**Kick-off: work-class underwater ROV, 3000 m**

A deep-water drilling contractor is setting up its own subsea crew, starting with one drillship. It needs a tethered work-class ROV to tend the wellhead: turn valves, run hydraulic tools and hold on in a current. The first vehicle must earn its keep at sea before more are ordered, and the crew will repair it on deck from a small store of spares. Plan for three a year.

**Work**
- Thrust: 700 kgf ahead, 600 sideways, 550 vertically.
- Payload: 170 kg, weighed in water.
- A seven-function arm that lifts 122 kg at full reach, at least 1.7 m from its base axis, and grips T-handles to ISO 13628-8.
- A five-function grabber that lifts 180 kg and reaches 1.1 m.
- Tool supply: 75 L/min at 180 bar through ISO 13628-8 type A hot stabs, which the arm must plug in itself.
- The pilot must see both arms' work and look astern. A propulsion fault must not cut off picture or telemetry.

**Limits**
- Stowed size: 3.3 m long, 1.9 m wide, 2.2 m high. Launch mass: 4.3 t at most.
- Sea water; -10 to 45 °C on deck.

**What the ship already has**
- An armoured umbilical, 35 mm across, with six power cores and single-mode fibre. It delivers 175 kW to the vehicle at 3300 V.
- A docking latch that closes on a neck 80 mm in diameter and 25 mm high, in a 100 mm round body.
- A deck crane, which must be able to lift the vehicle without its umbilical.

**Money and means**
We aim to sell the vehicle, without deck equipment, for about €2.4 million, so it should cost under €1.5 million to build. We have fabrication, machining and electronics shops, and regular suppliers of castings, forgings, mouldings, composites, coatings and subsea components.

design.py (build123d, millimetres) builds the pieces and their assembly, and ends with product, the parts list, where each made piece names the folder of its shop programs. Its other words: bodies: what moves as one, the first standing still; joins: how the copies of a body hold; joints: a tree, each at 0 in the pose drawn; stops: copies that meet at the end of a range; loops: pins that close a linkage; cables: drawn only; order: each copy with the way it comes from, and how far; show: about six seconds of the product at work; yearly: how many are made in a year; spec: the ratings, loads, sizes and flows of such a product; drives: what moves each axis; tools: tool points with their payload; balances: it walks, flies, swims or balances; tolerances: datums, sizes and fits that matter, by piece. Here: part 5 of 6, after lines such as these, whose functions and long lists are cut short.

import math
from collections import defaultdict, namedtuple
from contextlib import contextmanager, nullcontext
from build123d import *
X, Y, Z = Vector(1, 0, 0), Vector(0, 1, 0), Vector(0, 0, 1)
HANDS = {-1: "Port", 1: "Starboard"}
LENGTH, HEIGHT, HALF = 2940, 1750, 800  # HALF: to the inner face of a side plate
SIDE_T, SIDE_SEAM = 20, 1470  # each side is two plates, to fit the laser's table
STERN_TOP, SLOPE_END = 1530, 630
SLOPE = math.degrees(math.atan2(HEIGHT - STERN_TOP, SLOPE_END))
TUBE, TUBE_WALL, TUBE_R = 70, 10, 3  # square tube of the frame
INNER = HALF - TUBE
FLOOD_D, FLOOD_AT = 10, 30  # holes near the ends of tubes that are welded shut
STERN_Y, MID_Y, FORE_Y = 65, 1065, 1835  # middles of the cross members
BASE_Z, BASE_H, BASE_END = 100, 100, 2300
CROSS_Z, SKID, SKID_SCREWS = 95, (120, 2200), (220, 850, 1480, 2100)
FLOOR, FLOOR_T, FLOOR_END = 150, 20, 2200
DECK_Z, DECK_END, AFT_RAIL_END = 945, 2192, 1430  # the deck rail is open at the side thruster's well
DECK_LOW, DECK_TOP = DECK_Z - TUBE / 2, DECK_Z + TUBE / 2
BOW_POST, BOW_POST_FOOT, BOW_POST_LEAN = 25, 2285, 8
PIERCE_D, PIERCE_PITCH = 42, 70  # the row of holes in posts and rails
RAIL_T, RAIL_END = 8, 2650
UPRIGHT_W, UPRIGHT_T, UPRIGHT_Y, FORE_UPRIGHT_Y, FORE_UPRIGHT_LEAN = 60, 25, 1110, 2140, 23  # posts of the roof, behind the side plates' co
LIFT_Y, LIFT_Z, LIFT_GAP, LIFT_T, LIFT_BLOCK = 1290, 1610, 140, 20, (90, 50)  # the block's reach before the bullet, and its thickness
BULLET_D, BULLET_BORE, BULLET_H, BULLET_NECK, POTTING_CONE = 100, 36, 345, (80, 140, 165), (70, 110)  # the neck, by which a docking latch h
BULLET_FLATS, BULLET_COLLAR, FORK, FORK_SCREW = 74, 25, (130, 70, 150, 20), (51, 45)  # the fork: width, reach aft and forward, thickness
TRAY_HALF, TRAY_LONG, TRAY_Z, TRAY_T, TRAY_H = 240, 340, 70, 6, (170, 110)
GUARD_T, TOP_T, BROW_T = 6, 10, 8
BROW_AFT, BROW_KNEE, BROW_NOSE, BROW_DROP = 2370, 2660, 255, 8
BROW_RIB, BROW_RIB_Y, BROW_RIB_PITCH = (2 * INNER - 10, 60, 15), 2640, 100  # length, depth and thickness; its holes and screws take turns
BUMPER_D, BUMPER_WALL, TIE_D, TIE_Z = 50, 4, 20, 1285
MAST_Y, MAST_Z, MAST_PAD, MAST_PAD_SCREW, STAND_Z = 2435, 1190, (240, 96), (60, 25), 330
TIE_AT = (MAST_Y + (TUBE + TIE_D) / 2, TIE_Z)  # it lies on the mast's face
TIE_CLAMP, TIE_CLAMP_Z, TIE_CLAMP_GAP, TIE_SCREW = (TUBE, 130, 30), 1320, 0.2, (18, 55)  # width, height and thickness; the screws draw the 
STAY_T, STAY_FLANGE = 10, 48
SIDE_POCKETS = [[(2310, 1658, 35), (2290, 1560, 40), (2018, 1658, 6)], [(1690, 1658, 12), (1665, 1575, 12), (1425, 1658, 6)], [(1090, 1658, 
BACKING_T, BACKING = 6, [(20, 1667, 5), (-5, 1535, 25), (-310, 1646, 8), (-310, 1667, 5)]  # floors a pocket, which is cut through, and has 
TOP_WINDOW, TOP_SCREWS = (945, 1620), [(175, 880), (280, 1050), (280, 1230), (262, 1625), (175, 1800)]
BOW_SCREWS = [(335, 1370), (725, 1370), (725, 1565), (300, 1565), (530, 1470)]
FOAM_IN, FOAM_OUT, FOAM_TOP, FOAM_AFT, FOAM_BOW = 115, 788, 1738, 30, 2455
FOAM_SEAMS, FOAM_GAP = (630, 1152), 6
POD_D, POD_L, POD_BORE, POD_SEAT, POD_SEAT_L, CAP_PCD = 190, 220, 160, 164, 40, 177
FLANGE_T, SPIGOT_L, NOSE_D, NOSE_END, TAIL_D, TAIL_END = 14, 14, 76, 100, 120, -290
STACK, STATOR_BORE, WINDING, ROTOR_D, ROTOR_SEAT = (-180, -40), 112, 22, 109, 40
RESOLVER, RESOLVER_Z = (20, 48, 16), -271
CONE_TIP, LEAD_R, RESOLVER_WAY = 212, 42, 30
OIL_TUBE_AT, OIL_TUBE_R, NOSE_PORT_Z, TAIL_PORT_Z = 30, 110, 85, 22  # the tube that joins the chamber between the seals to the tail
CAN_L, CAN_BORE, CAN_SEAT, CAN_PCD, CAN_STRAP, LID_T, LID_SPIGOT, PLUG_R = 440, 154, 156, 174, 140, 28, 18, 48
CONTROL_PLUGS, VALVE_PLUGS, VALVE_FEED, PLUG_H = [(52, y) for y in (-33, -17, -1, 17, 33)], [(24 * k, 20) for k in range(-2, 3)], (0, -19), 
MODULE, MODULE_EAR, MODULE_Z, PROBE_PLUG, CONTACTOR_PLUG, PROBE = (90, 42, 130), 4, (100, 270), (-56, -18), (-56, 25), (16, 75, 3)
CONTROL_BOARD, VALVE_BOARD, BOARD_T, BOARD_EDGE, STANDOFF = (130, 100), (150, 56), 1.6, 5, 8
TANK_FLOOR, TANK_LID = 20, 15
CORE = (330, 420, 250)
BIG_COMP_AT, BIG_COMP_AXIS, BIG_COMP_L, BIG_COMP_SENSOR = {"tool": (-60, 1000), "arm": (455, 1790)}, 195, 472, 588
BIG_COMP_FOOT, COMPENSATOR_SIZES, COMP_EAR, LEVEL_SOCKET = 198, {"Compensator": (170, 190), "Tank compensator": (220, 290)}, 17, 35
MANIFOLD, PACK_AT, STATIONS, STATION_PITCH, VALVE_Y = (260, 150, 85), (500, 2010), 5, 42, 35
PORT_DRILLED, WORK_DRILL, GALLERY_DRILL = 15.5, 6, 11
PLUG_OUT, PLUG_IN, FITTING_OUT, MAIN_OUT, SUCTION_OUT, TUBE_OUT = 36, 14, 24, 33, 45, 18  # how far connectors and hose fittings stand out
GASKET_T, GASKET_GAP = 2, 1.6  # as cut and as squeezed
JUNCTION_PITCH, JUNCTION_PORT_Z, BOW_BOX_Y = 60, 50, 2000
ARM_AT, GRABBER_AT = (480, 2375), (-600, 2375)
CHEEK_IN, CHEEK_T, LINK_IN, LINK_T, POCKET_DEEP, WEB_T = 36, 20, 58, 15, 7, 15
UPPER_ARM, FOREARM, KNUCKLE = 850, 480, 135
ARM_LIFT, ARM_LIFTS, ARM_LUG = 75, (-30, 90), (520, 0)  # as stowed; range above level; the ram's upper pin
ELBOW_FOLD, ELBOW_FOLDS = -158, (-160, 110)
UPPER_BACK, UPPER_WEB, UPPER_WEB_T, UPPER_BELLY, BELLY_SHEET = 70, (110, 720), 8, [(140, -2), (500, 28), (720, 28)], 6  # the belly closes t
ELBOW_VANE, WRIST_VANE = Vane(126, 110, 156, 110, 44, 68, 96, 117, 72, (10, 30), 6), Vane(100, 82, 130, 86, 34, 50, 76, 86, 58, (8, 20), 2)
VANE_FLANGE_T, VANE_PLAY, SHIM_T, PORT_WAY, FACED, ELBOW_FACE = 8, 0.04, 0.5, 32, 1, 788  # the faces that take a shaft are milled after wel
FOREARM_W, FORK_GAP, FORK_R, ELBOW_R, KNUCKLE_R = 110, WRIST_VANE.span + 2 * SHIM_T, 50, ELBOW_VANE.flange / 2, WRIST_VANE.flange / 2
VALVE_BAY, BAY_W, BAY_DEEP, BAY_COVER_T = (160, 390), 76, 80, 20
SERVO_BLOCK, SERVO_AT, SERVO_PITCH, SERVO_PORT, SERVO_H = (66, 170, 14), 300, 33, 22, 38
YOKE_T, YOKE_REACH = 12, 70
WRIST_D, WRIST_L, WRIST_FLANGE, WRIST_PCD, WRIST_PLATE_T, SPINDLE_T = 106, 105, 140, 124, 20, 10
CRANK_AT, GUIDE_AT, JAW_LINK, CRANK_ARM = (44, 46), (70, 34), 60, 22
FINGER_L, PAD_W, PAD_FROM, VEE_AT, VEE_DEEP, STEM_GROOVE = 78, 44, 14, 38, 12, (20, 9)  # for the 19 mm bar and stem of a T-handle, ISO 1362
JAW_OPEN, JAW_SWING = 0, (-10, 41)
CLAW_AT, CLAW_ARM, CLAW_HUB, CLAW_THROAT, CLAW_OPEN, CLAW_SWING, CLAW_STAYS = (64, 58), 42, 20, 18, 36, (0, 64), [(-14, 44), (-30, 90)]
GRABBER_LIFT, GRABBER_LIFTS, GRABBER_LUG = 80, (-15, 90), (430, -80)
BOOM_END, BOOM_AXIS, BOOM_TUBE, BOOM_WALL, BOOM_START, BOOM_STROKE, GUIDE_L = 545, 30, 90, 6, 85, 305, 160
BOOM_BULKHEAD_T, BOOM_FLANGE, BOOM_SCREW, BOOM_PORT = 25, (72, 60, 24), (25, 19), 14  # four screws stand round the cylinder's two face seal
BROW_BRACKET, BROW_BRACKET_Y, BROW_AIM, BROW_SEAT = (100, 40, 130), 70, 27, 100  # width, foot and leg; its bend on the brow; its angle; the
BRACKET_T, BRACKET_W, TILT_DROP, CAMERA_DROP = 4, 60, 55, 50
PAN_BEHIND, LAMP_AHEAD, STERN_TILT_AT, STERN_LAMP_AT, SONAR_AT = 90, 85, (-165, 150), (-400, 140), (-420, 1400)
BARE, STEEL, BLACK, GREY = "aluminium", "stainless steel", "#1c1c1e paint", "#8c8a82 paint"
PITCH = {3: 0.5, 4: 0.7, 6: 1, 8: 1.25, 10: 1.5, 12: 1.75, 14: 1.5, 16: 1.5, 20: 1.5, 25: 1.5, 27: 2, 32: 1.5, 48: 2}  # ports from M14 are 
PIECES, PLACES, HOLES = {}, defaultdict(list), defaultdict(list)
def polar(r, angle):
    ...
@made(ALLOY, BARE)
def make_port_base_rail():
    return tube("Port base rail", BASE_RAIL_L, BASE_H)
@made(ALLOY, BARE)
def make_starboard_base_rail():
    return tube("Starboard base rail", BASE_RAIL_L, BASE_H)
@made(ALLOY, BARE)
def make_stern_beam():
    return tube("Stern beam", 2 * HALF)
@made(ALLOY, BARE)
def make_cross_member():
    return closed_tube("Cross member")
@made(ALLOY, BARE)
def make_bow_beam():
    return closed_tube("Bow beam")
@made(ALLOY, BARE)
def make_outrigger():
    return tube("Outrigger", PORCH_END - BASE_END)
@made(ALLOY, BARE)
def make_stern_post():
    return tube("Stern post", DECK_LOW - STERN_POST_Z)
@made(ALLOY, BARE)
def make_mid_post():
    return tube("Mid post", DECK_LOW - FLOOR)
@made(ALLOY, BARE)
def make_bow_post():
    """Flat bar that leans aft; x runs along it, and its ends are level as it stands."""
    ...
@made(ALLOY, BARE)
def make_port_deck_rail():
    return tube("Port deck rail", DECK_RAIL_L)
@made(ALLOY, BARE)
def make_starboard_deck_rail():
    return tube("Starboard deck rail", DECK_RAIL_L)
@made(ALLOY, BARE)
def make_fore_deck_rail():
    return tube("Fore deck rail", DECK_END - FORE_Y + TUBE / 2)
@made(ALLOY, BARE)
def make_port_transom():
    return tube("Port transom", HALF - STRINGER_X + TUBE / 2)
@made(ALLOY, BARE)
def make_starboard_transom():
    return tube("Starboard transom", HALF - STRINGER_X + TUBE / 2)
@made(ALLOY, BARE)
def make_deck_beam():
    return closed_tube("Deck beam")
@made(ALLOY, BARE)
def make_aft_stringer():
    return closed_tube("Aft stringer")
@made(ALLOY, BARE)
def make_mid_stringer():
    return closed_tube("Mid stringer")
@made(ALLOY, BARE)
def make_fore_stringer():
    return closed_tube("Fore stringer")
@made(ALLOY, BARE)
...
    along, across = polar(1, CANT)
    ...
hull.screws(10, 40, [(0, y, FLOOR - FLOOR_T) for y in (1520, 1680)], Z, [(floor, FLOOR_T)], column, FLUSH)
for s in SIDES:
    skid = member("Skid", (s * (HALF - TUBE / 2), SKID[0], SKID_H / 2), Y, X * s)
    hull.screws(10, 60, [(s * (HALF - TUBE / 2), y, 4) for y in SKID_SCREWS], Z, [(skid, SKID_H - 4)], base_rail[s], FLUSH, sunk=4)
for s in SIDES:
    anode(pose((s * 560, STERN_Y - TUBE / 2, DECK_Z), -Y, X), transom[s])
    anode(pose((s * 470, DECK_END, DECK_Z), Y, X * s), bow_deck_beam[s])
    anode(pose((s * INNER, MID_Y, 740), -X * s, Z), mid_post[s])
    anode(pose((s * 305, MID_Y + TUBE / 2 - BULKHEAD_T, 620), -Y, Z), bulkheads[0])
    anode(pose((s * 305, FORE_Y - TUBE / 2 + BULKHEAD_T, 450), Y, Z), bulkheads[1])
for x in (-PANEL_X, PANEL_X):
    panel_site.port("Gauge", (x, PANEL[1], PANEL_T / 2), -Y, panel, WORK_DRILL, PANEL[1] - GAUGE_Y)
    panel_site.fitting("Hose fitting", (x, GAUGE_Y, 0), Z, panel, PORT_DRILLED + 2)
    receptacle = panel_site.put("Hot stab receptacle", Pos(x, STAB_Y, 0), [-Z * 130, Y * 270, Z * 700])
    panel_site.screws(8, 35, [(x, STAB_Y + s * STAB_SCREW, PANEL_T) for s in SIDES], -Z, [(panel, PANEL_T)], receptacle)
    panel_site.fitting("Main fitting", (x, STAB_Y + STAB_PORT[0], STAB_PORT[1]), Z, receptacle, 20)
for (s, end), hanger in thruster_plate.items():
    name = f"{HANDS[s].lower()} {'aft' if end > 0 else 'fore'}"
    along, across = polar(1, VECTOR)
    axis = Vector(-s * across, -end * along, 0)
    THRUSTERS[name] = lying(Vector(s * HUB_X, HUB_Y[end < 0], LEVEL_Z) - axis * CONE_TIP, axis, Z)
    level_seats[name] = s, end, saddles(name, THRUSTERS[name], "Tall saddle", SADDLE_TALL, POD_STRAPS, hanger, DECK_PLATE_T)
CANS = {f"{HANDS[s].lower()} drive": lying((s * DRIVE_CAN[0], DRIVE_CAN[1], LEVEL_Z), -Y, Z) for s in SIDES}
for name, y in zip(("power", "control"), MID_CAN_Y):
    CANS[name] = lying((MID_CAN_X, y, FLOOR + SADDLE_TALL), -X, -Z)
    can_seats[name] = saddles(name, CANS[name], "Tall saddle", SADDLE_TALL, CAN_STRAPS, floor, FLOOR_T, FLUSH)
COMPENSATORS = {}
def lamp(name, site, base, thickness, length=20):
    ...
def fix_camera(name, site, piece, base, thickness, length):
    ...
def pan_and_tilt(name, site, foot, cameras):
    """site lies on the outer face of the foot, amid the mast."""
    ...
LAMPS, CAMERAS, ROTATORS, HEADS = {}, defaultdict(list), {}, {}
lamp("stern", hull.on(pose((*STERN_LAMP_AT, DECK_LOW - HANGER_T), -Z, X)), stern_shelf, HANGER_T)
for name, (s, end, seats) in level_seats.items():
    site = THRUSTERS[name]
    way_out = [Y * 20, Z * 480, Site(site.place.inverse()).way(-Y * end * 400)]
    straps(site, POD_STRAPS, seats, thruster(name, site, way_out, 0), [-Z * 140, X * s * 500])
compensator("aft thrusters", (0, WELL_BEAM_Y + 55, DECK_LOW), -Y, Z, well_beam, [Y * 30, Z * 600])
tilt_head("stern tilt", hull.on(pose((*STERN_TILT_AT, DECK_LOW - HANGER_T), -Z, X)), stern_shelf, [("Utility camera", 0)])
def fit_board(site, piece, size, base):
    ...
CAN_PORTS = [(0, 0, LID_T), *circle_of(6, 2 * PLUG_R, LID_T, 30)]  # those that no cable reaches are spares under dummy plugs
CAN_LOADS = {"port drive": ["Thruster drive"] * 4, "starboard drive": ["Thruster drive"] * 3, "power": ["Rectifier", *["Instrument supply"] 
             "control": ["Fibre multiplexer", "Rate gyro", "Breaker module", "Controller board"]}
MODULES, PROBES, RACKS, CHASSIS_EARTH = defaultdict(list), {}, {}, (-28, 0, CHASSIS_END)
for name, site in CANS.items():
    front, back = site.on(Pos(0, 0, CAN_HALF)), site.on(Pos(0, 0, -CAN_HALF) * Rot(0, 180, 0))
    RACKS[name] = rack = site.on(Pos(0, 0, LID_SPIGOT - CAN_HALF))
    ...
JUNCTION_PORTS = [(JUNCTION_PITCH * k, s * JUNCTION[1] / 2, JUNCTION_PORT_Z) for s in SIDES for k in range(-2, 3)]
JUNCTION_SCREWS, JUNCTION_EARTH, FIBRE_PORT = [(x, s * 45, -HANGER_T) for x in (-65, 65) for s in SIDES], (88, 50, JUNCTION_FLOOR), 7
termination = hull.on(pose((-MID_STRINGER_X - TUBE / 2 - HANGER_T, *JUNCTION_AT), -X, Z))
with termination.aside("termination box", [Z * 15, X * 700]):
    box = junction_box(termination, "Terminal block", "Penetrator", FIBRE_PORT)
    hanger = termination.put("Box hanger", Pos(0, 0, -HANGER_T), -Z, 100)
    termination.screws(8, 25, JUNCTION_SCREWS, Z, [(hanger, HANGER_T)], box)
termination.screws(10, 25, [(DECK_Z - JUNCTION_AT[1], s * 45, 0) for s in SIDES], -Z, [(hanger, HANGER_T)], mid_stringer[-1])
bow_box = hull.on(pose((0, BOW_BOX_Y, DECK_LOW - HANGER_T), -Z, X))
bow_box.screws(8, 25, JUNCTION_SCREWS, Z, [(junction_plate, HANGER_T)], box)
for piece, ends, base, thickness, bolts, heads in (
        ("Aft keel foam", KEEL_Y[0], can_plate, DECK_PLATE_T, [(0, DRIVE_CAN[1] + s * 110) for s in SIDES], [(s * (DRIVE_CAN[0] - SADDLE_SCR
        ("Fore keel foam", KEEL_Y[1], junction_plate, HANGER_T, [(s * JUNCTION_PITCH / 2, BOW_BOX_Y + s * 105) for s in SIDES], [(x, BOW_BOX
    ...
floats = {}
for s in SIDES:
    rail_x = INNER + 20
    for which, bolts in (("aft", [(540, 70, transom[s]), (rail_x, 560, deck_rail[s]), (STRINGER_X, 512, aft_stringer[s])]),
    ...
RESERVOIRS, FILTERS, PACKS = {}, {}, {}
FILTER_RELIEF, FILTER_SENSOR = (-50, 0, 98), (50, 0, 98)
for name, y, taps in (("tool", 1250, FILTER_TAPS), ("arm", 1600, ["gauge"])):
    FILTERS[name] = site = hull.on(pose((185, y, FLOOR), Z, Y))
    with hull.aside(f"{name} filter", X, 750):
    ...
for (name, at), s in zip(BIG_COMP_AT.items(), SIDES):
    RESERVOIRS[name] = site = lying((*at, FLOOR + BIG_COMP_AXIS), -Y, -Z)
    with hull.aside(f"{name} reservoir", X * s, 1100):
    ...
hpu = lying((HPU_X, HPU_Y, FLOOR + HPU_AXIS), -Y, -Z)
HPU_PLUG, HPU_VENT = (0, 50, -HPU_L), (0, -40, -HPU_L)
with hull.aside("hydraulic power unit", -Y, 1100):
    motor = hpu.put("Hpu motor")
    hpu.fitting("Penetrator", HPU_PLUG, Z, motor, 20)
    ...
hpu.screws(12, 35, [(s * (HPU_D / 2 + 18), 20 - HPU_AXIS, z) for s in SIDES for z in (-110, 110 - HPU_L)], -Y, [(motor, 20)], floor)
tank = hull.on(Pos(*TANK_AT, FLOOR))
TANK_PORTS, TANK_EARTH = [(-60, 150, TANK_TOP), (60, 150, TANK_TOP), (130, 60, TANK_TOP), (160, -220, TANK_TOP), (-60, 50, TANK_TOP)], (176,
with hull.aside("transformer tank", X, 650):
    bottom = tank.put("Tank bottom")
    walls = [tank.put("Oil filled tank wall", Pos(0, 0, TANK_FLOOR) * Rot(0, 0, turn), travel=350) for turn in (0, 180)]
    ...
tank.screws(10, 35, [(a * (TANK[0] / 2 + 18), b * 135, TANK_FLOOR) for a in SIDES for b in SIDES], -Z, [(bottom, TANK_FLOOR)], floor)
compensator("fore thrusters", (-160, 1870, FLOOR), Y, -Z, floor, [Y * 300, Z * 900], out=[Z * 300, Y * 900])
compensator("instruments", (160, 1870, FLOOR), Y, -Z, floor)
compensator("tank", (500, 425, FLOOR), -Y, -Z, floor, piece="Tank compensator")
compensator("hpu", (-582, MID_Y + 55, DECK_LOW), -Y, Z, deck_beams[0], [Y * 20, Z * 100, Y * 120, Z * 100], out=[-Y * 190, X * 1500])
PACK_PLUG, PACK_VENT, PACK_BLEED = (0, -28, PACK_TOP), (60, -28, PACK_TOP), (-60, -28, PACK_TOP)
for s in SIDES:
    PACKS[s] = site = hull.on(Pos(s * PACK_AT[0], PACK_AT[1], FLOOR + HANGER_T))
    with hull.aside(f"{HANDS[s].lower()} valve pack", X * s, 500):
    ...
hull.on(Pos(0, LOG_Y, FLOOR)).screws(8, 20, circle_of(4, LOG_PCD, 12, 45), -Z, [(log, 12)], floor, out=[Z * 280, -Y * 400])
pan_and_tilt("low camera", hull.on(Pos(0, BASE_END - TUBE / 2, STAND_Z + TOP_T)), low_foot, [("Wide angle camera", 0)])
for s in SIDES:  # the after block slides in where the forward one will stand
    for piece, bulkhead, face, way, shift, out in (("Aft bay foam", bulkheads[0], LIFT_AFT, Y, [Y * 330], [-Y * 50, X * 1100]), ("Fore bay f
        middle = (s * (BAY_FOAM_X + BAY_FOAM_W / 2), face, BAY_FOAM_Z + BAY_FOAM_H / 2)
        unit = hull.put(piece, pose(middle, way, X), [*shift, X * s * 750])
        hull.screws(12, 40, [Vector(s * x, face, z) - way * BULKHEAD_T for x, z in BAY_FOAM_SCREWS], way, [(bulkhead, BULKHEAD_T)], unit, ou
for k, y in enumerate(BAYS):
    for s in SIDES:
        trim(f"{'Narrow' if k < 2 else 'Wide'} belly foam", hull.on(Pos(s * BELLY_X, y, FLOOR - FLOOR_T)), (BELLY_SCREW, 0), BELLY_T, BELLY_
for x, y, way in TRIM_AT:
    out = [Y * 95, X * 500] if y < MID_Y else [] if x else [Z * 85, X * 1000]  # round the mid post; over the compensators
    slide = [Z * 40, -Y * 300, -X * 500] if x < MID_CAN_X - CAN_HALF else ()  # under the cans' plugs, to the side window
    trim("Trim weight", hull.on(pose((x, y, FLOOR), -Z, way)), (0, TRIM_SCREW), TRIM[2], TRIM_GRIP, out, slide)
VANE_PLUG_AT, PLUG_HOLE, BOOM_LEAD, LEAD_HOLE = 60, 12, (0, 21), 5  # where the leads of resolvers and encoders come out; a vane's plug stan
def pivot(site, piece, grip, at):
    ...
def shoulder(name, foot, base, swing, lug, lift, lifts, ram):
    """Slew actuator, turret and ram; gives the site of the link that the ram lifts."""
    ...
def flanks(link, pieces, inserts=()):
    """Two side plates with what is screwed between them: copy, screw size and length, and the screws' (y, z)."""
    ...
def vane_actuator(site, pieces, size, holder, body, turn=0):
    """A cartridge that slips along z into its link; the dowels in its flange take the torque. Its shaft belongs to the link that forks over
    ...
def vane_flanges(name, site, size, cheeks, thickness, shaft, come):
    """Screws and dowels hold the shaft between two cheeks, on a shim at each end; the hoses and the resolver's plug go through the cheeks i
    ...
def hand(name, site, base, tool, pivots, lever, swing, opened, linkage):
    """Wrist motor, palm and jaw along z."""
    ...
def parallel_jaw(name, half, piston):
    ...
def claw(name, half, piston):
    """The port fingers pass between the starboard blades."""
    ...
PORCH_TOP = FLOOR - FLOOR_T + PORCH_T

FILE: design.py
arm_foot = hull.on(Pos(*ARM_AT, PORCH_TOP))
upper = shoulder("arm", arm_foot, porch[1], 120, ARM_LUG, ARM_LIFT, ARM_LIFTS, "Arm cylinder")
with upper.aside("upper arm", [Z * 60, Y * 650]):
    upper_plates = flanks(upper, ("Left upper arm", "Right upper arm"))
    for piece, z, come in (("Upper arm web", UPPER_BACK - UPPER_WEB_T, Z), ("Upper arm belly", 0, -Z)):
        join("weld", upper.put(piece, Pos(0, 0, z), come, 120), *upper_plates)
for at in ((0, 0, 0), (0, *ARM_LUG)):
    pivot(upper, "Long pin", LONG_GRIP, at)
elbow = upper.on(Pos(0, UPPER_ARM, 0))
forearm = elbow.on(Rot(ELBOW_FOLD, 0, 0), "forearm")
knuckle = forearm.on(Pos(0, FOREARM, 0), "knuckle")
yoke = knuckle.on(Pos(0, KNUCKLE, 0), "yoke")
ALONG_X, ALONG_Z = pose((0, 0, 0), X, Y), pose((0, 0, 0), Z, -Y)
BAY_MID, BAY_FACE = sum(VALVE_BAY) / 2, FOREARM_W / 2 + GASKET_GAP
BAY_TOP = BAY_FACE + BAY_COVER_T
BAY_PLUG, BAY_VENT, BAY_BLEED = (-14, 182, BAY_TOP), (18, 182, BAY_TOP), (22, 206, BAY_TOP)
SERVO_FEEDS = {s: (0, SERVO_AT + s * SERVO_PITCH, BAY_TOP) for s in SIDES}  # pressure and tank
SERVO_PORTS = {(n, s): (s * SERVO_PORT, SERVO_AT + SERVO_PITCH * (1.5 - n), BAY_TOP) for n in range(4) for s in SIDES}  # pitch, yaw, roll, jaw
with forearm.aside("forearm", Z, 400):
    fore = forearm.put("Forearm")
    elbow_unit = vane_actuator(forearm.on(ALONG_X), ("Elbow actuator", "Elbow shaft"), ELBOW_VANE, fore, upper.body, -ELBOW_FOLD)
    gasket = forearm.gasket("Forearm gasket", FOREARM_W / 2)
    bay = forearm.on(Pos(0, SERVO_AT, BAY_FACE) * Rot(0, 180, 0))
    bay_card = bay.on(Pos(0, 0, SERVO_H) * Rot(0, 0, 90))
    with forearm.aside("servo valves", Z, 100):
        cover = forearm.put("Forearm cover", Pos(0, 0, BAY_FACE))
        valves = bay.put("Servo valve block", travel=60)
        heads = [(11, b * (SERVO_BLOCK[1] / 2 - 7)) for b in SIDES] + [(SERVO_BLOCK[0] / 2 - 6, SERVO_PITCH * k) for k in (-1, 0, 1)]  # at the ends, and between the stations' face seals
        bay.screws(6, 25, [(s * x, y, SERVO_BLOCK[2]) for s in SIDES for x, y in heads], -Z, [(valves, SERVO_BLOCK[2])], cover)
        fit_board(bay_card, "Valve driver board", VALVE_BOARD, valves)
        for port in (*SERVO_FEEDS.values(), *SERVO_PORTS.values()):
            forearm.port("Hose fitting", port, -Z, cover, WORK_DRILL, BAY_COVER_T)
        for piece, port in (("Connector", BAY_PLUG), ("Hose fitting", BAY_VENT), ("Bleed screw", BAY_BLEED)):
            forearm.fitting(piece, port, -Z, cover, BAY_COVER_T + 5)
    forearm.screws(6, 30, [(s * (BAY_W + FOREARM_W) / 4, BAY_MID + 95 * k, BAY_TOP) for s in SIDES for k in (-1, 0, 1)], -Z, [(cover, BAY_COVER_T), gasket], fore)
    with knuckle.aside("knuckle", Y, 150):
        block_copy = knuckle.put("Knuckle")
        pitch_unit = vane_actuator(knuckle.on(ALONG_X), ("Wrist actuator", "Wrist actuator shaft"), WRIST_VANE, block_copy, forearm.body)
        yaw_unit = vane_actuator(yoke.on(ALONG_Z, knuckle.body), ("Wrist actuator", "Wrist actuator shaft"), WRIST_VANE, block_copy, yoke.body)
    vane_flanges("pitch", knuckle.on(ALONG_X, forearm.body), WRIST_VANE, (fore, fore), (FOREARM_W - FORK_GAP) / 2, pitch_unit[1], Y)
    with yoke.aside("yoke", Y, 150):
        yoke_plate = yoke.put("Yoke plate", pose((0, YOKE_REACH, 0), Y, X))
        cheeks = [yoke.put("Yoke cheek", pose((0, 0, s * (FORK_GAP / 2 + YOKE_T - FACED)), -Z * s, -X * s), -Y, 150) for s in SIDES]
    join("weld", yoke_plate, *cheeks)
    vane_flanges("yaw", yoke.on(ALONG_Z), WRIST_VANE, cheeks, YOKE_T - FACED, yaw_unit[1], Y)
    arm_wrist = yoke.on(pose((0, YOKE_REACH + WRIST_PLATE_T, 0), Y, X))
    arm_palm, arm_finger = hand("arm", arm_wrist, yoke_plate, "Jaw", [CRANK_AT, GUIDE_AT], CRANK_ARM, JAW_SWING, JAW_OPEN, parallel_jaw)
vane_flanges("elbow", elbow.on(ALONG_X), ELBOW_VANE, upper_plates, LINK_T - FACED, elbow_unit[1], X)
# The joints have their actuators' whole travel; the controller keeps both arms off side plates, tie bar, cameras, floats and brow.
elbow.joint("arm elbow", "hinge", forearm.body, X, less(ELBOW_FOLDS, ELBOW_FOLD))
knuckle.joint("arm wrist pitch", "hinge", knuckle.body, X, (-90, 90), on=forearm.body, after={"arm elbow": 70})  # once the arm is unfolded
yoke.joint("arm wrist yaw", "hinge", yoke.body, Z, (-90, 90), on=knuckle.body)
drive("arm elbow", elbow_unit[::-1], 1500, 1500, 45, True)
drive("arm wrist pitch", pitch_unit[::-1], 700, 700, 90, True)
drive("arm wrist yaw", yaw_unit, 700, 700, 90, True)
TOOLS.append({"on": arm_finger, "at": numbers(arm_palm.point((0, 0, CRANK_AT[1] + JAW_LINK + VEE_AT))), "payload_kg": 122})

grabber_foot = hull.on(Pos(*GRABBER_AT, PORCH_TOP))
boom = shoulder("grabber", grabber_foot, porch[-1], 52.5, GRABBER_LUG, GRABBER_LIFT, GRABBER_LIFTS, "Grabber cylinder")
barrel_site = boom.on(pose((0, BOOM_START - 5, BOOM_AXIS), Y, -X))
BOOM_PORTS = {s: (-s * BOOM_PORT, 0, -BOOM_BULKHEAD_T) for s in SIDES}
inner = boom.on(Pos(0, BOOM_START, BOOM_AXIS), "grabber inner boom")
with boom.aside("boom", Y, 550):
    bulkhead = barrel_site.put("Boom bulkhead", Pos(0, 0, -BOOM_BULKHEAD_T))
    barrel, piston = barrel_site.put("Boom cylinder", travel=60), barrel_site.put("Boom cylinder rod", body=inner.body, also=True)
    barrel_site.screws(10, 40, [(a * BOOM_SCREW[0], b * BOOM_SCREW[1], -BOOM_BULKHEAD_T) for a in SIDES for b in SIDES], Z, [(bulkhead, BOOM_BULKHEAD_T)], barrel)
    barrel_site.drill(bulkhead, (*BOOM_LEAD, -BOOM_BULKHEAD_T), Z, LEAD_HOLE, BOOM_BULKHEAD_T)
    for port in BOOM_PORTS.values():
        barrel_site.port("Hose fitting", port, Z, bulkhead, WORK_DRILL, BOOM_BULKHEAD_T)
    web = boom.put("Boom web", Pos(0, 0, BOOM_BACK), travel=100)
    guide = barrel_site.put("Boom guide", Pos(0, 0, BOOM_END - GUIDE_L - BOOM_START + 5), travel=150)
    keeper = boom.put("Guide keeper", Pos(0, 0, BOOM_AXIS - LINK_IN - WEB_T), -Z, 60)
    flanks(boom, ("Left boom plate", "Right boom plate"), [(web, 8, 30, [(y, BOOM_BACK + WEB_T / 2) for y in (90, 210, 330, 400, 440, 480, 520)]),
                                                           (keeper, 8, 30, [(BOOM_END - y, BOOM_AXIS - LINK_IN - WEB_T / 2) for y in (20, 60, 100, 140)]),
                                                           (bulkhead, 10, 30, [(BOOM_START - 5 - BOOM_BULKHEAD_T / 2, z) for z in (12, 39, 66)]),
                                                           (guide, 6, 35, [(BOOM_END - y, BOOM_AXIS + s * (LINK_IN - 7)) for y in (45, 125) for s in SIDES])])
    with inner.aside("inner boom", Y, INNER_BOOM_L + 20):
        boom_tube = inner.put("Inner boom", pose((0, 0, 0), Z, Y))
        end_plate = inner.put("Boom end plate", pose((0, INNER_BOOM_L, 0), Y, X), Y, 60)
    join("weld", boom_tube, end_plate)
    inner.screws(12, 40, [(0, INNER_BOOM_L + WRIST_PLATE_T, 0)], -Y, [(end_plate, WRIST_PLATE_T)], piston)
    grabber_wrist = inner.on(pose((0, INNER_BOOM_L + WRIST_PLATE_T, 0), Y, X))
    grabber_palm, grabber_finger = hand("grabber", grabber_wrist, end_plate, "Claw", [CLAW_AT], CLAW_ARM, CLAW_SWING, CLAW_OPEN, claw)
for at in ((0, 0, 0), (0, *GRABBER_LUG)):
    pivot(boom, "Long pin", LONG_GRIP, at)
boom.joint("grabber boom", "slide", inner.body, Y, (0, BOOM_STROKE), (0, BOOM_END, BOOM_AXIS))
travel_stops("grabber boom", (0, BOOM_STROKE), barrel, piston)
drive("grabber boom", (barrel, piston), 18000, 18100, 80, True)  # as it pulls; it pushes with 26 kN
TOOLS.append({"on": grabber_finger, "at": numbers(grabber_palm.point((0, 0, 170))), "payload_kg": 180})

tray = hull.put("Tool tray", Pos(0, BASE_END, TRAY_Z), Y, 400)
hull.screws(8, 16, [(x, BASE_END + TRAY_T, CROSS_Z + 10) for x in (-190, -70, 70, 190)], -Y, [(tray, TRAY_T)], bow_beam, out=[Y * 100, Z * 120, Y * 400])

# ---------------------------------------------------------------- 8. guards, side plates, top and brow
guard_y = STERN_Y - TUBE / 2 - GUARD_T
guard = hull.put("Stern guard", Pos(0, guard_y, 0), -Y, 150)
hull.screws(8, 16, [(x, guard_y, 85) for x in (-468, 0, 468)], Y, [(guard, GUARD_T)], stern_beam, head=BUTTON)
slope = hull.on(Pos(0, 0, STERN_TOP) * Rot(SLOPE, 0, 0))
top_rail, slope_rail = {}, {}

for s in SIDES:
    hull.screws(8, 16, [(s * (INNER - GUARD_T), STERN_Y, z) for z in (221, 455)], X * s, [(guard, GUARD_T)], stern_post[s], head=BUTTON, out=[Y * 70, X * s * 200])
    corner_y = STERN_Y - TUBE / 2 - CORNER_T / 2
    corner = hull.put("Corner guard", pose((0, corner_y + s * CORNER_T / 2, 0), -Y * s, X * s), -Y, 100)
    hull.screws(8, 30, [(s * PIERCE_X, corner_y - CORNER_T / 2, z) for z in (DECK_Z - 16, DECK_Z + 16)], Y, [(corner, CORNER_T)], transom[s], head=BUTTON)

    def side_screws(heads, into):
        for side_plate_copy, its in zip(panels, ([h for h in heads if h[0] < SIDE_SEAM], [h for h in heads if h[0] > SIDE_SEAM])):
            hull.screws_on_plastic("Headed sleeve", 30, [(s * (HALF + SIDE_T), y, z) for y, z in its], -X * s, [(side_plate_copy, SIDE_T)], into)

    def on_fore_upright(z):
        return FORE_UPRIGHT_Y + (z - DECK_TOP) * math.tan(math.radians(FORE_UPRIGHT_LEAN))

    top_rail[s] = hull.put(f"{HANDS[s]} top rail", pose((s * HALF, RAIL_END - TOP_RAIL_L * (s < 0), HEIGHT), -Z, -Y * s), X * s, 100)
    for k in range(27):
        hull.drill(top_rail[s], (s * PIERCE_X, 735 + PIERCE_PITCH * k, HEIGHT), -Z, PIERCE_D, RAIL_T)
    for post, place in zip(uprights[s], (lambda z: UPRIGHT_Y, on_fore_upright)):
        hull.screws(8, 20, [(s * HALF, place(z) + side * 15, z) for z in (HEIGHT - 25, HEIGHT - 53) for side in SIDES], -X * s, [(top_rail[s], RAIL_T)], post, FLUSH)
    with hull.aside(f"{HANDS[s].lower()} side", X * s, 200):
        panels = [hull.put(piece, pose((s * (HALF + SIDE_T / 2) - SIDE_T / 2, 0, 0), X, Y), X * s, 60) for piece in ("Aft side plate", "Fore side plate")]
        for pocket, under in zip(SIDE_POCKETS, (panels[1:], panels, panels[:1])):
            join("weld", hull.put("Pocket backing", pose((s * (HALF - BACKING_T / 2) - BACKING_T / 2, pocket[0][0], 0), X, Y), -X * s, 60), *under)  # hot gas
        slope_rail[s] = slope.put(f"{HANDS[s]} slope rail", pose((s * HALF, SLOPE_RAIL[s > 0], -GUARD_T), -Z, -Y * s), -X * s, 100)
        side_screws([tuple(slope.point((0, v, -40)))[1:] for v in (245, 465)], slope_rail[s])
    side_screws([(y, HEIGHT - 35) for y in range(660, 2411, 250)] + [(2600, HEIGHT - 25)], top_rail[s])
    side_screws([(UPRIGHT_Y, z) for z in (1020, 1240, 1480)], uprights[s][0])
    side_screws([(on_fore_upright(z), z) for z in (1020, 1305, 1585)], uprights[s][1])
    side_screws([(y, FLOOR - 20) for y in range(275, 2000, 285)] + [(2230, FLOOR - 20)], base_rail[s])
    side_screws([(y, DECK_Z + 19) for y in (320, 670, 1025, 1330)], deck_rail[s])
    side_screws([(y, DECK_Z + 19) for y in (1870, 2122)], fore_rail[s])
    side_screws([(STERN_Y, z) for z in (215, 705)], stern_post[s])
    side_screws([(MID_Y, z) for z in (530, 810)], mid_post[s])
    side_screws([tuple(Vector(0, BOW_POST_FOOT, FLOOR) + BOW_POST_WAY * run)[1:] for run in (125, 425, 720)], bow_post[s])
    side_screws([(corner_y, 1067 + 2 * PIERCE_PITCH * k) for k in (0, 2)], corner)

slope_guard = slope.put("Slope guard", Pos(0, 0, -GUARD_T), travel=100)
top_bar = hull.put("Top bar", Pos(0, SLOPE_END + 5, HEIGHT), travel=100)
top_plate = hull.put("Top plate", Pos(0, 0, FOAM_TOP), travel=250)
for s in SIDES:
    slope.screws(8, 16, [(s * PIERCE_X, v, 0) for v in (90, 345, 600)], -Z, [(slope_guard, GUARD_T)], slope_rail[s], head=BUTTON)
    hull.screws(8, 20, [(s * PIERCE_X, SLOPE_END + 35, HEIGHT + TOP_T)], -Z, [(top_bar, TOP_T)], top_rail[s], head=BUTTON)
    for x, y in TOP_SCREWS:
        hull.screws(10, 35, [(s * x, y, FOAM_TOP + TOP_T)], -Z, [(top_plate, TOP_T)], floats[s, "mid" if y < FOAM_SEAMS[1] else "fore"], head=BUTTON)
    bow_plate = hull.put(f"{HANDS[s]} bow plate", pose((0, FOAM_BOW + TOP_T, 0), -Y, X), Y, 100)
    hull.screws_on_plastic("Washer", 30, [(s * x, FOAM_BOW + TOP_T, z) for x, z in BOW_SCREWS], -Y, [(bow_plate, TOP_T)], floats[s, "fore"])
    if s < 0:
        sonar_site = hull.on(Pos(SONAR_AT[0], FOAM_BOW + TOP_T + 55, SONAR_AT[1]))
        sonar = sonar_site.put("Sonar", come=Y, travel=150)
        sonar_site.screws(8, 40, [(side * 62, -45, 80) for side in SIDES], -Y, [(sonar, 10), (bow_plate, TOP_T)], floats[s, "fore"])

droop = hull.on(Pos(0, 0, HEIGHT) * BROW_FRONT)
BUMPER_AT = (0, BROW_NOSE - 10, -BUMPER_D / 2)
PUCK_AT = [(s * 75, 2520, HEIGHT + BROW_T) for s in SIDES]
stay = hull.put("Mast stay", Pos(0, 0, TIE_CLAMP_Z), Y, 200)
for s in SIDES:
    into_foam = Vector(s * CHEEK_WAY.Y, -CHEEK_WAY.X)
    at = STAY_KNEE + CHEEK_WAY * (STAY_T + STAY_FLANGE / 2)
    hull.screws(10, 35, [Vector(s * at.X, at.Y, TIE_CLAMP_Z + z) - into_foam * STAY_T for z in (-40, 40)], into_foam, [(stay, STAY_T)], floats[s, "fore"])


def under_brow(name, x):
    """A lamp or the camera is screwed to its bracket on the bench, and the bracket to the brow."""
    site = droop.on(Pos(x, BROW_BRACKET_Y, 0))
    seat = site.on(Rot(-BROW_AIM, 0, 0) * Pos(0, BROW_SEAT, -BRACKET_T) * Rot(0, 180, 0))
    with site.aside(f"{name} bracket", -Z, 150):
        holder = site.put("Brow bracket")
        if name == "brow":
            fix_camera(name, seat, "Utility camera", holder, BRACKET_T, 12)
        else:
            lamp(name, seat, holder, BRACKET_T, 12)
    site.screws(6, 12, [(s * (BROW_BRACKET[0] / 2 - 10), 12 - BROW_BRACKET[1], -BRACKET_T) for s in SIDES], Z, [(holder, BRACKET_T)], brow)


with hull.aside("brow", [Z * 15, Y * 700]):
    brow = hull.put("Brow plate", Pos(0, 0, HEIGHT))
    with droop.aside("bumper", -Z, 100):
        bumper = droop.put("Bumper", pose(Vector(BUMPER_AT) - X * (HALF - BUMPER_WALL), X))
        plugs = [droop.put("Bumper plug", pose(Vector(BUMPER_AT) + X * s * HALF, -X * s), X * s, 40) for s in SIDES]
    for s in SIDES:
        droop.drill(bumper, Vector(BUMPER_AT) + Vector(s * (HALF - 2 * FLOOD_AT), 0, -BUMPER_D / 2), Z, FLOOD_D, 2 * BUMPER_WALL)
    join("weld", bumper, brow, *plugs)
    rib = hull.put("Brow rib", pose((0, BROW_RIB_Y + BROW_RIB[2] / 2, HEIGHT), -Y, X), -Z, 80)
    hull.screws(8, 20, [(x, BROW_RIB_Y, HEIGHT + BROW_T) for x in brow_rib_screws()], -Z, [(brow, BROW_T)], rib, head=BUTTON)
    with hull.aside("camera mast", -Z, 60):
        pad = hull.put("Mast pad", Pos(0, MAST_Y, HEIGHT - TOP_T))
        mast = member("Camera mast", (0, MAST_Y, MAST_Z), Z, -Z, Y)
        mast_foot = hull.on(pose((0, MAST_Y, MAST_Z - TOP_T), -Z, -X))
        foot = mast_foot.put("Camera foot", Pos(0, 0, -TOP_T), travel=100)
    join("weld", mast, pad, foot)
    hull.screws(8, 16, [(a * MAST_PAD_SCREW[0], MAST_Y + b * MAST_PAD_SCREW[1], HEIGHT + BROW_T) for a in SIDES for b in SIDES], -Z, [(brow, BROW_T)], pad, head=BUTTON)
    pan_and_tilt("main camera", mast_foot, foot, [("Zoom camera", -36), ("Low light camera", 36)])
    for name, x in (("port brow", -620), ("middle brow", 0), ("starboard brow", 620), ("brow", 200)):
        under_brow(name, x)
    for piece, at in zip(("Compass", "Transponder"), PUCK_AT):
        unit = hull.put(piece, Pos(at), travel=100)
        hull.screws(6, 20, [Vector(at) + Vector(0, s * 30, -BROW_T) for s in SIDES], Z, [(brow, BROW_T)], unit)
tie_bar = hull.put("Tie bar", pose((-HALF, *TIE_AT), X), [Y * 60, Z * 50, Y * 450])
for s, plug in zip(SIDES, plugs):
    fore_plate = f"Fore side plate-{1 + (s > 0)}"
    hull.screws(8, 16, [(s * x, y, HEIGHT + BROW_T) for x in (745, 778) for y in (2603, 2637)], -Z, [(brow, BROW_T)], top_rail[s], head=BUTTON)
    hull.screws_on_plastic("Headed sleeve", 30, [droop.point(BUMPER_AT) + X * s * (HALF + SIDE_T)], -X * s, [(fore_plate, SIDE_T)], plug)
    hull.screws_on_plastic("Headed sleeve", 30, [(s * (HALF + SIDE_T), *TIE_AT)], -X * s, [(fore_plate, SIDE_T)], tie_bar)
clamp_site = hull.on(pose((0, MAST_Y + TUBE / 2 + TIE_CLAMP_GAP + TIE_CLAMP[2], TIE_CLAMP_Z), -Y, X))
tie_clamp = clamp_site.put("Tie bar clamp", come=-Z, travel=60)
clamp_site.screws(8, 110, [(a * TIE_SCREW[0], b * TIE_SCREW[1], 0) for a in SIDES for b in SIDES], Z, [(tie_clamp, TIE_CLAMP[2]), (None, TIE_CLAMP_GAP), (mast, TUBE)], stay)

# ---------------------------------------------------------------- 9. the umbilical is hooked on from above
bullet_site = hull.on(Pos(0, LIFT_Y, LIFT_Z))
bullet_site.put("Umbilical bullet", travel=250)
fork = bullet_site.put("Bullet fork", Pos(0, 0, -FORK[3]), [Y * (LIFT_BLOCK[0] + FORK[1] + 5), Z * 220])
bullet_site.screws(8, 65, [(s * FORK_SCREW[0], FORK_SCREW[1], LIFT_BLOCK[1]) for s in SIDES], -Z, [(lift_block, LIFT_BLOCK[1])], fork)

for piece, entry in PIECES.items():  # the tapped holes of bought units
    if "bought" in entry and (tapped := [hole for hole in HOLES[piece] if hole.thread]):
        entry["threads"] = entry.get("threads", []) + [{"male": False, "d": h.d, "pitch": PITCH[h.d], "from": h.at, "to": numbers(Vector(h.at) + Vector(h.way) * h.thread)} for h in tapped]


# ================================================================ cables and hoses
CLAMPS = {  # the way of each line through the frame; its ties and clips are left out
    "umbilical": [(-100, 1395, 1025), (-100, 1400, 965)],
    "umbilical hpu": [(-85, 1265, 1285), (-105, 1395, 945)],
    "hpu": [(-610, 1070, 480)],
    "transformer": [(155, 1000, 690)],
    "rectifier": [(-125, 1070, 575), (-200, 1085, 515), (-365, 1145, 435), (-605, 1155, 440), (-775, 1175, 430)],
    "port drive": [(-755, 1240, 380), (-290, 410, 640), (-260, 340, 650)],
    "port aft": [(-275, 385, 625), (-725, 600, 670)],
    "port vertical": [(-135, 385, 705), (-170, 670, 875)],
    "aft vertical": [(-90, 280, 785)],
    "port fore": [(-135, 380, 740), (-255, 590, 780), (-340, 1020, 840), (-365, 1115, 855), (-405, 1300, 855), (-435, 1335, 865)],
    "starboard drive": [(-755, 1225, 455), (-290, 920, 485), (-20, 765, 555), (15, 340, 570)],
    "starboard vertical": [(120, 385, 715), (175, 735, 875)],
    "starboard aft": [(385, 390, 615), (740, 590, 645)],
    "starboard fore": [(220, 380, 720)],
    "24 V bow": [(-725, 1470, 430), (-315, 1860, 680)],
    "fibre": [(-700, 1605, 485)],
    "bow trunk": [(-715, 1690, 445), (-330, 1830, 590)],
    "port drive bus": [(-705, 1620, 380), (-655, 1495, 450), (-565, 1325, 515), (-480, 1190, 500), (-400, 1050, 530), (-210, 490, 545), (-180, 390, 580)],
    "port valves": [(-300, 1910, 570)],
    "starboard drive bus": [(-705, 1590, 355), (-415, 1390, 295), (-325, 1300, 300), (-195, 930, 480), (-15, 555, 585), (90, 390, 570)],
    "starboard valves": [(400, 1915, 510)],
    "level -1": [(-695, 1585, 360), (-275, 1335, 295), (-240, 515, 300), (-105, 395, 330)],
    "level 1": [(-685, 1560, 460), (-340, 1535, 435), (-45, 1375, 310), (300, 1290, 305), (425, 1180, 335)],
    "aft thrusters level": [(-695, 1575, 380), (-565, 1375, 500), (-235, 945, 575), (-255, 560, 730), (-55, 225, 760)],
    "instruments level": [(95, 2115, 625)],
    "tank level": [(-695, 1570, 370), (-445, 1430, 320), (-135, 970, 175), (455, 120, 180)],
    "hpu level": [(-585, 900, 750)],
    "log": [(-695, 1600, 440), (-625, 1520, 455), (-525, 1360, 520), (-405, 1195, 530), (-365, 1095, 530), (-200, 510, 470)],
    "stern 0": [(-695, 1565, 445), (-505, 1400, 515), (-430, 1330, 545), (-285, 780, 655), (-220, 540, 800)],
    "stern 1": [(-700, 1570, 370), (-610, 1490, 430), (-480, 1410, 505), (-380, 1105, 555), (-310, 920, 615), (-255, 690, 695), (-255, 630, 745), (-240, 575, 795), (-215, 335, 870)],
    "stern 2": [(-700, 1540, 365), (-465, 1390, 505), (-430, 1335, 555)],
    "bow 0": [(-30, 2145, 790), (-40, 2040, 555)],
    "bow 1": [(-30, 2290, 615)],
    "bow 2": [(20, 2135, 775), (50, 2025, 515)],
    "bow 3": [(0, 2140, 815)],
    "bow 5": [(10, 2150, 985)],
    "bow 6": [(30, 2135, 995)],
    "bow 7": [(55, 2150, 935)],
    "bow 8": [(-55, 2150, 940)],
    "bow 9": [(95, 2155, 970), (125, 2375, 1420), (165, 2475, 1635), (195, 2655, 1685)],
    "bow 10": [(-95, 2235, 1145), (-180, 2440, 1505), (-240, 2475, 1635)],
    "bow 11": [(140, 2290, 1125), (80, 2375, 1385), (40, 2475, 1635)],
    "bow 12": [(150, 2285, 1015), (145, 2365, 1270), (150, 2380, 1405), (225, 2475, 1635)],
    "bow 13": [(-80, 2445, 1675)],
    "bow 14": [(95, 2255, 1190)],
    "bow 15": [(-130, 2300, 1110), (-155, 2440, 1295), (-345, 2505, 1305)],
    "aft thrusters oil 1": [(-230, 215, 665), (-700, 575, 620)],
    "aft thrusters oil 2": [(40, 215, 835), (430, 425, 895), (750, 540, 685)],
    "fore thrusters oil 0": [(-410, 2065, 495)],
    "fore thrusters oil 1": [(-105, 2100, 240), (155, 1930, 345)],
    "fore thrusters oil 2": [(-430, 2065, 350), (-745, 1805, 610)],
    "fore thrusters oil 3": [(460, 2030, 360), (755, 1815, 600)],
    "instruments oil 0": [(-160, 2140, 520)],
    "instruments oil 1": [(-250, 2055, 380)],
    "instruments oil 2": [(380, 2075, 340)],
    "tank oil 0": [(495, 95, 325), (480, 240, 470)],
    "tank oil 1": [(465, 90, 300), (70, 530, 545), (-340, 1070, 520)],
    "hpu oil 0": [(-585, 900, 695), (-520, 1035, 295)],
    "tool delivery": [(-680, 245, 160), (-290, 540, 210), (-250, 950, 215), (-215, 1020, 215), (50, 1060, 300)],
    "tool relief": [(240, 425, 440)],
    "tool supply": [(125, 1535, 290), (120, 1625, 300), (150, 1920, 355), (-20, 1920, 360), (-440, 2030, 410)],
    "tool return": [(-435, 2045, 490), (-330, 1955, 470), (-200, 1735, 515), (55, 935, 510), (45, 785, 520), (40, 400, 515)],
    "tool gauge": [(280, 1275, 210), (235, 1305, 220), (-70, 1385, 275), (-135, 1525, 285)],
    "arm suction": [(695, 1140, 245), (760, 1110, 740), (130, 1015, 375), (120, 385, 120)],
    "arm drain": [(95, 905, 540), (-195, 635, 520)],
    "arm delivery": [(-650, 370, 230), (-505, 375, 210), (-430, 395, 190), (-355, 480, 175), (-180, 990, 200), (-115, 1190, 240), (-90, 1275, 270), (-45, 1320, 310), (40, 1345, 305), (100, 1355, 250), (135, 1385, 165), (165, 1430, 185)],
    "arm relief": [(310, 1270, 270)],
    "arm supply": [(330, 1880, 300), (700, 1935, 200)],
    "arm return": [(690, 1885, 175), (630, 1685, 200), (610, 1235, 250)],
    "arm gauge": [(280, 1630, 200), (110, 1830, 265), (-75, 1980, 325)],
    "cross P": [(0, 2125, 160)],
    "cross T": [(0, 2145, 165)],
    "pilot A": [(365, 2125, 200), (315, 1560, 160)],
    "pilot B": [(355, 2125, 240), (370, 1585, 155)],
    "forearm": [(285, 1910, 545)],
    "elbow sensor": [(280, 1905, 610)],
    "boom sensor": [(-15, 1865, 845)],
    "arm slew sensor": [(220, 1900, 570)],
    "arm ram sensor": [(245, 1895, 545)],
    "grabber slew sensor": [(-175, 1905, 535), (-305, 1975, 375), (-330, 2005, 350), (-370, 2100, 290)],
    "grabber ram sensor": [(-30, 1865, 825)],
    "grabber wrist": [(-190, 1900, 615)],
    "arm 3 A": [(495, 2165, 285)],
    "arm 4 A": [(520, 2160, 255)],
    "grabber 2 A": [(-575, 2135, 445)],
    "grabber 3 A": [(-575, 2210, 280)],
    "grabber 4 A": [(-490, 2135, 260)],
    "arm 3 B": [(515, 2200, 260)],
    "arm 4 B": [(530, 2205, 295)],
    "grabber 0 B": [(-555, 2185, 280)],
    "grabber 2 B": [(-575, 2115, 445)],
    "grabber 3 B": [(-530, 2205, 255)],
    "grabber 4 B": [(-535, 2215, 275)],
    "instrument feed": [(160, 965, 545), (-335, 1070, 495), (-720, 1240, 450)],
    "tool pressure": [(135, 1825, 525), (112, 1520, 490)],
    "arm pressure": [(155, 1815, 565)],
}

CABLES, RUNS = [], {}
POWER, SIGNAL, OIL, HOSE, LEAD, PAIR = "black rubber", "#1558c0 plastic", "#a9a27c plastic", "black rubber", "red plastic", "white plastic"


def knots(site, *points):
    return [(site.body, site.point(point)) for point in points]


def mouth(site, at, way, out=0, aside=(0, 0, 0), reach=1):
    """The end of a line at a plug or fitting that stands out so far from at; it runs straight for reach, or for four diameters."""
    start = Vector(at) + way * out + Vector(aside)
    return knots(site, start, start + way * reach)


def line(name, d, finish, start, end):
    """From start by its clamps on the frame to end. It leaves each plug straight, and its corners are rounded."""
    for (_, at), (body, ahead), its in ((*start[:2], start), (*end[:2], end)):
        if (ahead - at).length < 2:
            its[1] = (body, at + (ahead - at) * 4 * d)
    RUNS[name] = d, start, end
    bodies, points = zip(*start, *knots(hull, *CLAMPS.get(name, ())), *end[::-1])
    legs = [b - a for a, b in zip(points, points[1:])]
    ways = [leg.normalized() for leg in legs]
    bends = [0, *(math.tan(math.radians(a.get_angle(b)) / 2) for a, b in zip(ways, ways[1:])), 0]
    room = [(leg.length - 1) / max(a + b, 0.001) for leg, a, b in zip(legs, bends, bends[1:])]
    through = [(bodies[0], points[0], ways[0])]
    for k in range(1, len(legs)):
        back = bends[k] * min(room[k - 1], room[k], 8 * d)
        if back > 0.5:
            through += [(bodies[k], points[k] - ways[k - 1] * back, ways[k - 1]), (bodies[k], points[k] + ways[k] * back, ways[k])]
    through.append((bodies[-1], points[-1], ways[-1]))
    CABLES.append({"d": d, "finish": finish, "through": [[body, numbers(at), numbers(way)] for body, at, way in through]})


def can_plug(name, k, aside=(0, 0, 0)):
    return mouth(CANS[name], Vector(CAN_PORTS[k]) + Z * CAN_HALF, Z, PLUG_OUT, aside)


def box_plug(site, k, aside=(0, 0, 0)):
    return mouth(site, JUNCTION_PORTS[k], Y * math.copysign(1, JUNCTION_PORTS[k][1]), PLUG_OUT, aside)


def nipple(site, at, way, aside=(0, 0, 0), reach=1):
    return mouth(site, at, way, FITTING_OUT, aside, reach)


def main_nipple(site, at, way):
    return mouth(site, at, way, MAIN_OUT)


def fanned(n):
    return polar(4.5, 90 * n + 45 * (n // 4))


POLES, PHASES, EARTH = {1: LEAD, -1: "black plastic"}, {-1: "#7a4a21 plastic", 0: "black plastic", 1: "grey plastic"}, "#7fb81e plastic"


def earth_screw(site, at, way, reach):
    return mouth(site, Vector(at) + Z * 3.2, way, 5, reach=reach)


# ---------------------------------------------------------------- power
# The umbilical is drawn from the bullet inward, where its armour has ended; its 3500 m and the winch are left out
for name, side, k in (("umbilical", 1, 9), ("umbilical hpu", -1, 5)):  # two sets of three cores, each with its own breaker on deck; the fibre lies with the first
    line(name, 16, POWER, knots(bullet_site, (0, 8.5 * side, BULLET_H + 20), (0, 8.5 * side, -200)), box_plug(termination, k))
line("hpu", 18, POWER, box_plug(termination, 0), mouth(hpu, HPU_PLUG, -Z, PLUG_OUT))
line("transformer", 18, POWER, box_plug(termination, 4), mouth(tank, TANK_PORTS[0], Z, PLUG_OUT))
line("rectifier", 28, POWER, mouth(tank, TANK_PORTS[1], Z, PLUG_OUT), can_plug("power", 0))  # 4 x 35 mm2, 3.7 A/mm2
line("instrument feed", 12, POWER, mouth(tank, TANK_PORTS[4], Z, PLUG_OUT), can_plug("power", 1))  # 4 x 2.5 mm2
x, y, z = TANK_PORTS[1]
line("tank earth", 4, EARTH, knots(tank, (x + 12.5, y, z - PLUG_IN), (x + 12.5, y, z - 42), (TANK_EARTH[0], y - 30, z - 42)), earth_screw(tank, TANK_EARTH, Y, 40))
for n, d in ((0, 12), (1, 20), (4, 8)):  # three cores in one sleeve
    x, y, z = TANK_PORTS[n]
    line(f"winding {n}", d, LEAD, mouth(tank, (x, y, z - PLUG_IN), -Z, reach=20), mouth(tank, (x, y, TANK_FLOOR + CORE[2]), Z, reach=20))
DRIVE_PLUGS = {"port drive": {"port aft": 1, "port vertical": 3, "aft vertical": 4, "port fore": 6}, "starboard drive": {"starboard vertical": 1, "starboard aft": 3, "starboard fore": 4}}
for (can_name, plugs), link in zip(DRIVE_PLUGS.items(), (5, 2)):
    line(can_name, 22, POWER, can_plug("power", link), can_plug(can_name, 0))  # 3 x 25 mm2
    for name, k in plugs.items():
        site, inner_end = THRUSTERS[name], TAIL_END + PLUG_IN
        line(name, 12, POWER, can_plug(can_name, k), mouth(site, (0, -LEAD_R, TAIL_END), -Z, PLUG_OUT))
        for core, finish in PHASES.items():
            line(f"{name} phases {core}", 3, finish, mouth(site, (3.2 * core, -LEAD_R - 3, inner_end), Z, reach=48), mouth(site, (8 * core, -LEAD_R - 19, STACK[0] - WINDING), -Z, reach=8))
        nose_end, round_tail = site.on(Rot(0, 0, OIL_TUBE_AT)), -POD_L - TAIL_PORT_Z
        line(f"{name} oil tube", 4, STEEL, knots(nose_end, (NOSE_D / 2 + TUBE_OUT, 0, NOSE_PORT_Z), (80, 0, NOSE_PORT_Z), (OIL_TUBE_R, 0, 35), (OIL_TUBE_R, 0, round_tail)),
             knots(site, (0, CAP_ROOM + 5 + TUBE_OUT, round_tail), (0, 122, round_tail), (60, 108, round_tail)))
        line(f"{name} resolver", 1.5, PAIR, mouth(site, (0, 2 - LEAD_R, inner_end), Z, reach=55),
             knots(site, (0, -RESOLVER[1] / 2, RESOLVER_Z + 4), (0, -RESOLVER_WAY, RESOLVER_Z + 4), (0, -RESOLVER_WAY, inner_end + 55)))


# ---------------------------------------------------------------- inside cans, boxes and valve packs
CROSSING = CHASSIS_END + 14  # leads cross a can through the notch in its chassis


def lid_lead(name, k, aside=0):
    return mouth(CANS[name], Vector(CAN_PORTS[k]) + Vector(aside, 0, CAN_HALF - PLUG_IN), -Z, reach=CAN_L + LID_T - LID_SPIGOT - PLUG_IN - CROSSING)


def module_socket(name, bay, lane):
    site, y, z = MODULES[name][bay], MODULE[1] + 4, MODULE[2] / 2 - 6
    beside = math.copysign(32 + abs(lane) / 2, lane)  # the lower module's leads pass the sockets of the upper one
    top = CROSSING - MODULE_Z[bay % 2]
    return knots(site, (lane, y, z), *([(lane, y, top)] if bay % 2 else [(lane, y, z + 20), (beside, y + 2, z + 70), (beside, y + 2, top)]))


# Plug, module and place on its sockets. The rectifier's leads are flat braids 3 thick and 12 wide; the resolvers' pairs lie with the phases.
CAN_PHASES = {"port drive": [(1, 0, 22), (3, 1, -22), (4, 2, 22), (6, 3, -22)], "starboard drive": [(1, 0, 22), (3, 1, -22), (4, 2, 22)], "power": [(0, 0, 8)]}
CAN_PAIRS = {name: [(k, bay, lane * (-1) ** bay) for bay in range(len(CAN_LOADS[name])) for k, lane in ((0, 8), (2, -22))] for name in DRIVE_PLUGS}  # 600 V; CAN with safe torque off
CAN_PAIRS["power"] = [(2, 0, 22), (5, 0, -8), (4, 0, -15), (4, 0, -22), (3, 1, -22), (4, 2, 22), (3, 3, -22)]  # 600 V to both drive cans; the monitor's pair, the contactors' coils; three rails of 24 V
CAN_PAIRS["power"] += [(1, bay, 8) for bay in (1, 2, 3)]  # 230 V, each supply across two phases
CAN_PAIRS["control"] = [(2, 0, 8), (1, 0, 22), (3, 0, 15), (4, 0, -8), (0, 0, -27), (0, 2, 8), (1, 2, -22), (3, 2, -15), (6, 2, 22)]  # fibre, video and serial lines; 24 V in and out
for table, cores, pitch in ((CAN_PHASES, PHASES, 3.2), (CAN_PAIRS, POLES, 1.6)):
    for name, leads in table.items():
        for n, (k, bay, lane) in enumerate(leads):
            for core, finish in cores.items():
                line(f"{name} lead {n} {k} {bay} {core}", 2 if name == "control" else 3, finish, lid_lead(name, k, pitch * core + (0 if k else 2 * (-1) ** n)), module_socket(name, bay, lane + pitch * core))
for name, site in CANS.items():
    line(f"{name} earth", 3, EARTH, lid_lead(name, 0, -5), earth_screw(RACKS[name], CHASSIS_EARTH, X, 15))
PROBE_ENDS = {**{name: mouth(MODULES[name][0], (0, MODULE[1] + 8, MODULE[2] / 2 - 13), Y, reach=8) for name in DRIVE_PLUGS},  # a drive's input
              "power": [*lid_lead("power", 4, -4), *knots(RACKS["power"], (0, -70, CROSSING))], "control": mouth(MODULES["control"][3], (*PROBE_PLUG, STANDOFF + BOARD_T + PLUG_H), Z, reach=35)}
for name, end in PROBE_ENDS.items():
    line(f"{name} probe", 1.5, PAIR, knots(PROBES[name], (0, 70, PROBE[2]), (0, 70, 60)), end)
for core, finish in POLES.items():
    line(f"control lead gyro {core}", 2, finish, module_socket("control", 1, 8 + 1.1 * core), module_socket("control", 0, -15 + 1.1 * core))
    for bay, lane, into in ((0, 27, -8), (1, -22, 15)):
        line(f"control feed {bay} {core}", 2, finish, module_socket("control", 2, into + 1.1 * core), module_socket("control", bay, lane + 1.1 * core))


def controller_plug(n, aside=0, high=42):
    x, y = [*CONTROL_PLUGS, CONTACTOR_PLUG][n]
    return knots(MODULES["control"][3], (x, y + aside, STANDOFF + BOARD_T + PLUG_H), (x, y + aside, high), (CROSSING - MODULE_Z[1], y + aside, high))


for core, finish in POLES.items():
    line(f"controller supply {core}", 1.5, finish, module_socket("control", 2, 27 + core), controller_plug(0, core))
    for n, k in enumerate((4, 5, 6), 1):  # RS-485 to the bow, CAN and enable to the drives, RS-485 to the stern
        line(f"controller {k} {core}", 1.5, finish, lid_lead("control", k, 2 * core), controller_plug(n, core, 54 if k == 5 else 42))
    line(f"contactor coils {core}", 2, finish, lid_lead("control", 0, 5 * core), controller_plug(-1, 2 * core, 36))  # a pair to each coil
line("telemetry", 3, PAIR, controller_plug(4, high=36), module_socket("control", 0, -22))
for name, site, used in (("termination", termination, (0, 4, 5, FIBRE_PORT, 9)), ("bow box", bow_box, range(10))):
    line(f"{name} earth", 2.5, EARTH, mouth(site, Vector(JUNCTION_PORTS[9]) + X * 4, -Y, PLUG_IN, reach=21), earth_screw(site, JUNCTION_EARTH, X, 16))
    for k in used:
        x, y, z = JUNCTION_PORTS[k]
        inward, three = -Y * math.copysign(1, y), site is termination and k != FIBRE_PORT
        for core, finish in (PHASES if three else POLES).items():
            high = z + (3.2 if three else 1.6) * core
            terminal = mouth(site, (x / 120 * 88, y / 4, high), X * math.copysign(1, x), reach=32) if abs(x) > JUNCTION_PITCH else mouth(site, (x + 15, math.copysign(35, y), high), -inward, reach=8)
            line(f"{name} {k} {core}", 3, finish, mouth(site, (x, y, high), inward, PLUG_IN, reach=10), terminal)
for s, site in PACKS.items():
    card = site.on(Pos(0, -28, MANIFOLD[2] + STANDOFF + BOARD_T))
    for core, finish in POLES.items():
        line(f"pack feed {s} {core}", 2, finish, mouth(site, PACK_PLUG, -Z, PLUG_IN, X * 1.5 * core), mouth(card, (VALVE_FEED[0] + 1.5 * core, VALVE_FEED[1], PLUG_H), Z))
    for (u, v), x in zip(VALVE_PLUGS, stations()):
        for core, finish in {**POLES, 0: PAIR}.items():
            line(f"valve {s} {x} {core}", 1.4, finish, mouth(card, (u + 2 * core, v, PLUG_H), Z), mouth(site, (x + 2 * core, VALVE_Y - 11.5, MANIFOLD[2] + 42), -Y))
for core, finish in POLES.items():
    u, v, top = VALVE_FEED[0] + 1.5 * core, VALVE_FEED[1], STANDOFF + BOARD_T + PLUG_H
    line(f"forearm feed {core}", 2, finish, mouth(forearm, BAY_PLUG, -Z, PLUG_IN, X * 1.5 * core, BAY_COVER_T - PLUG_IN + SERVO_H + 32), knots(bay_card, (u, v, top), (u, v, 32)))
for core, finish in {**POLES, 0: PAIR}.items():
    for n, (u, v) in enumerate(VALVE_PLUGS[:4]):
        u, at = u + 2 * core, SERVO_PITCH * (n - 1.5) + 2 * core
        line(f"servo {n} {core}", 1.2, finish, knots(bay_card, (u, v, top), (u, v, top + 7), (u, 33, top + 7)), knots(bay_card, (at, 20, -10), (at, 33, -10)))

# ---------------------------------------------------------------- instruments
line("24 V control", 10, SIGNAL, can_plug("power", 4), can_plug("control", 0))
line("24 V bow", 16, SIGNAL, can_plug("power", 3), box_plug(bow_box, 5))
line("fibre", 8, SIGNAL, box_plug(termination, FIBRE_PORT), can_plug("control", 2))
line("bow trunk", 12, SIGNAL, can_plug("control", 4), box_plug(bow_box, 6))
for s, name in zip(SIDES, DRIVE_PLUGS):
    line(f"{name} bus", 8, SIGNAL, can_plug("control", 5, (4.5 * s, 0, 0)), can_plug(name, 2))
    line(f"{HANDS[s].lower()} valves", 9, SIGNAL, box_plug(bow_box, 8 + s), mouth(PACKS[s], PACK_PLUG, Z, PLUG_OUT))
for s, site in zip(SIDES, RESERVOIRS.values()):
    line(f"level {s}", 6, SIGNAL, can_plug("control", 3, (0, 6 * s, 0)), mouth(site, (0, 0, BIG_COMP_SENSOR), Z))
for n, (name, site) in enumerate(COMPENSATORS.items()):
    start = box_plug(bow_box, 1, (7 * site.point((0, 0, 0)).X / 160, 0, -4)) if site.way(Z).Y > 0 else can_plug("control", 6, (*fanned(n + 3), 0))
    line(f"{name} level", 5, SIGNAL, start, mouth(site, (0, LEVEL_SOCKET, 12), Z))
for s, (name, site) in zip(SIDES, FILTERS.items()):
    line(f"{name} pressure", 5, SIGNAL, box_plug(bow_box, 9, (8 * s, 0, 0)), mouth(site, FILTER_SENSOR, X, SENSOR_L))
line("log", 8, SIGNAL, can_plug("control", 3), mouth(hull.on(Pos(0, LOG_Y, FLOOR)), LOG_SOCKET, Z))


def looped(site, at, fixed, lane):
    """From a socket that turns, by a loop behind the head, to a clamp on the frame."""
    start = mouth(site, at, -Y)[0]
    x, _, z = Site(fixed.place.inverse()).point(start[1])
    return [start, *knots(fixed.on(body=site.body), (x, -160, z)), *knots(fixed, (lane, -160, z - 130))]


stern_head = HEADS["stern tilt"]
STERN_ENDS = [mouth(ROTATORS["stern tilt"], ROTATOR_SOCKET, -Y), looped(CAMERAS["stern tilt"][0], CAMERA_SOCKET, stern_head, -30), mouth(LAMPS["stern"], LAMP_SOCKET, -Y)]
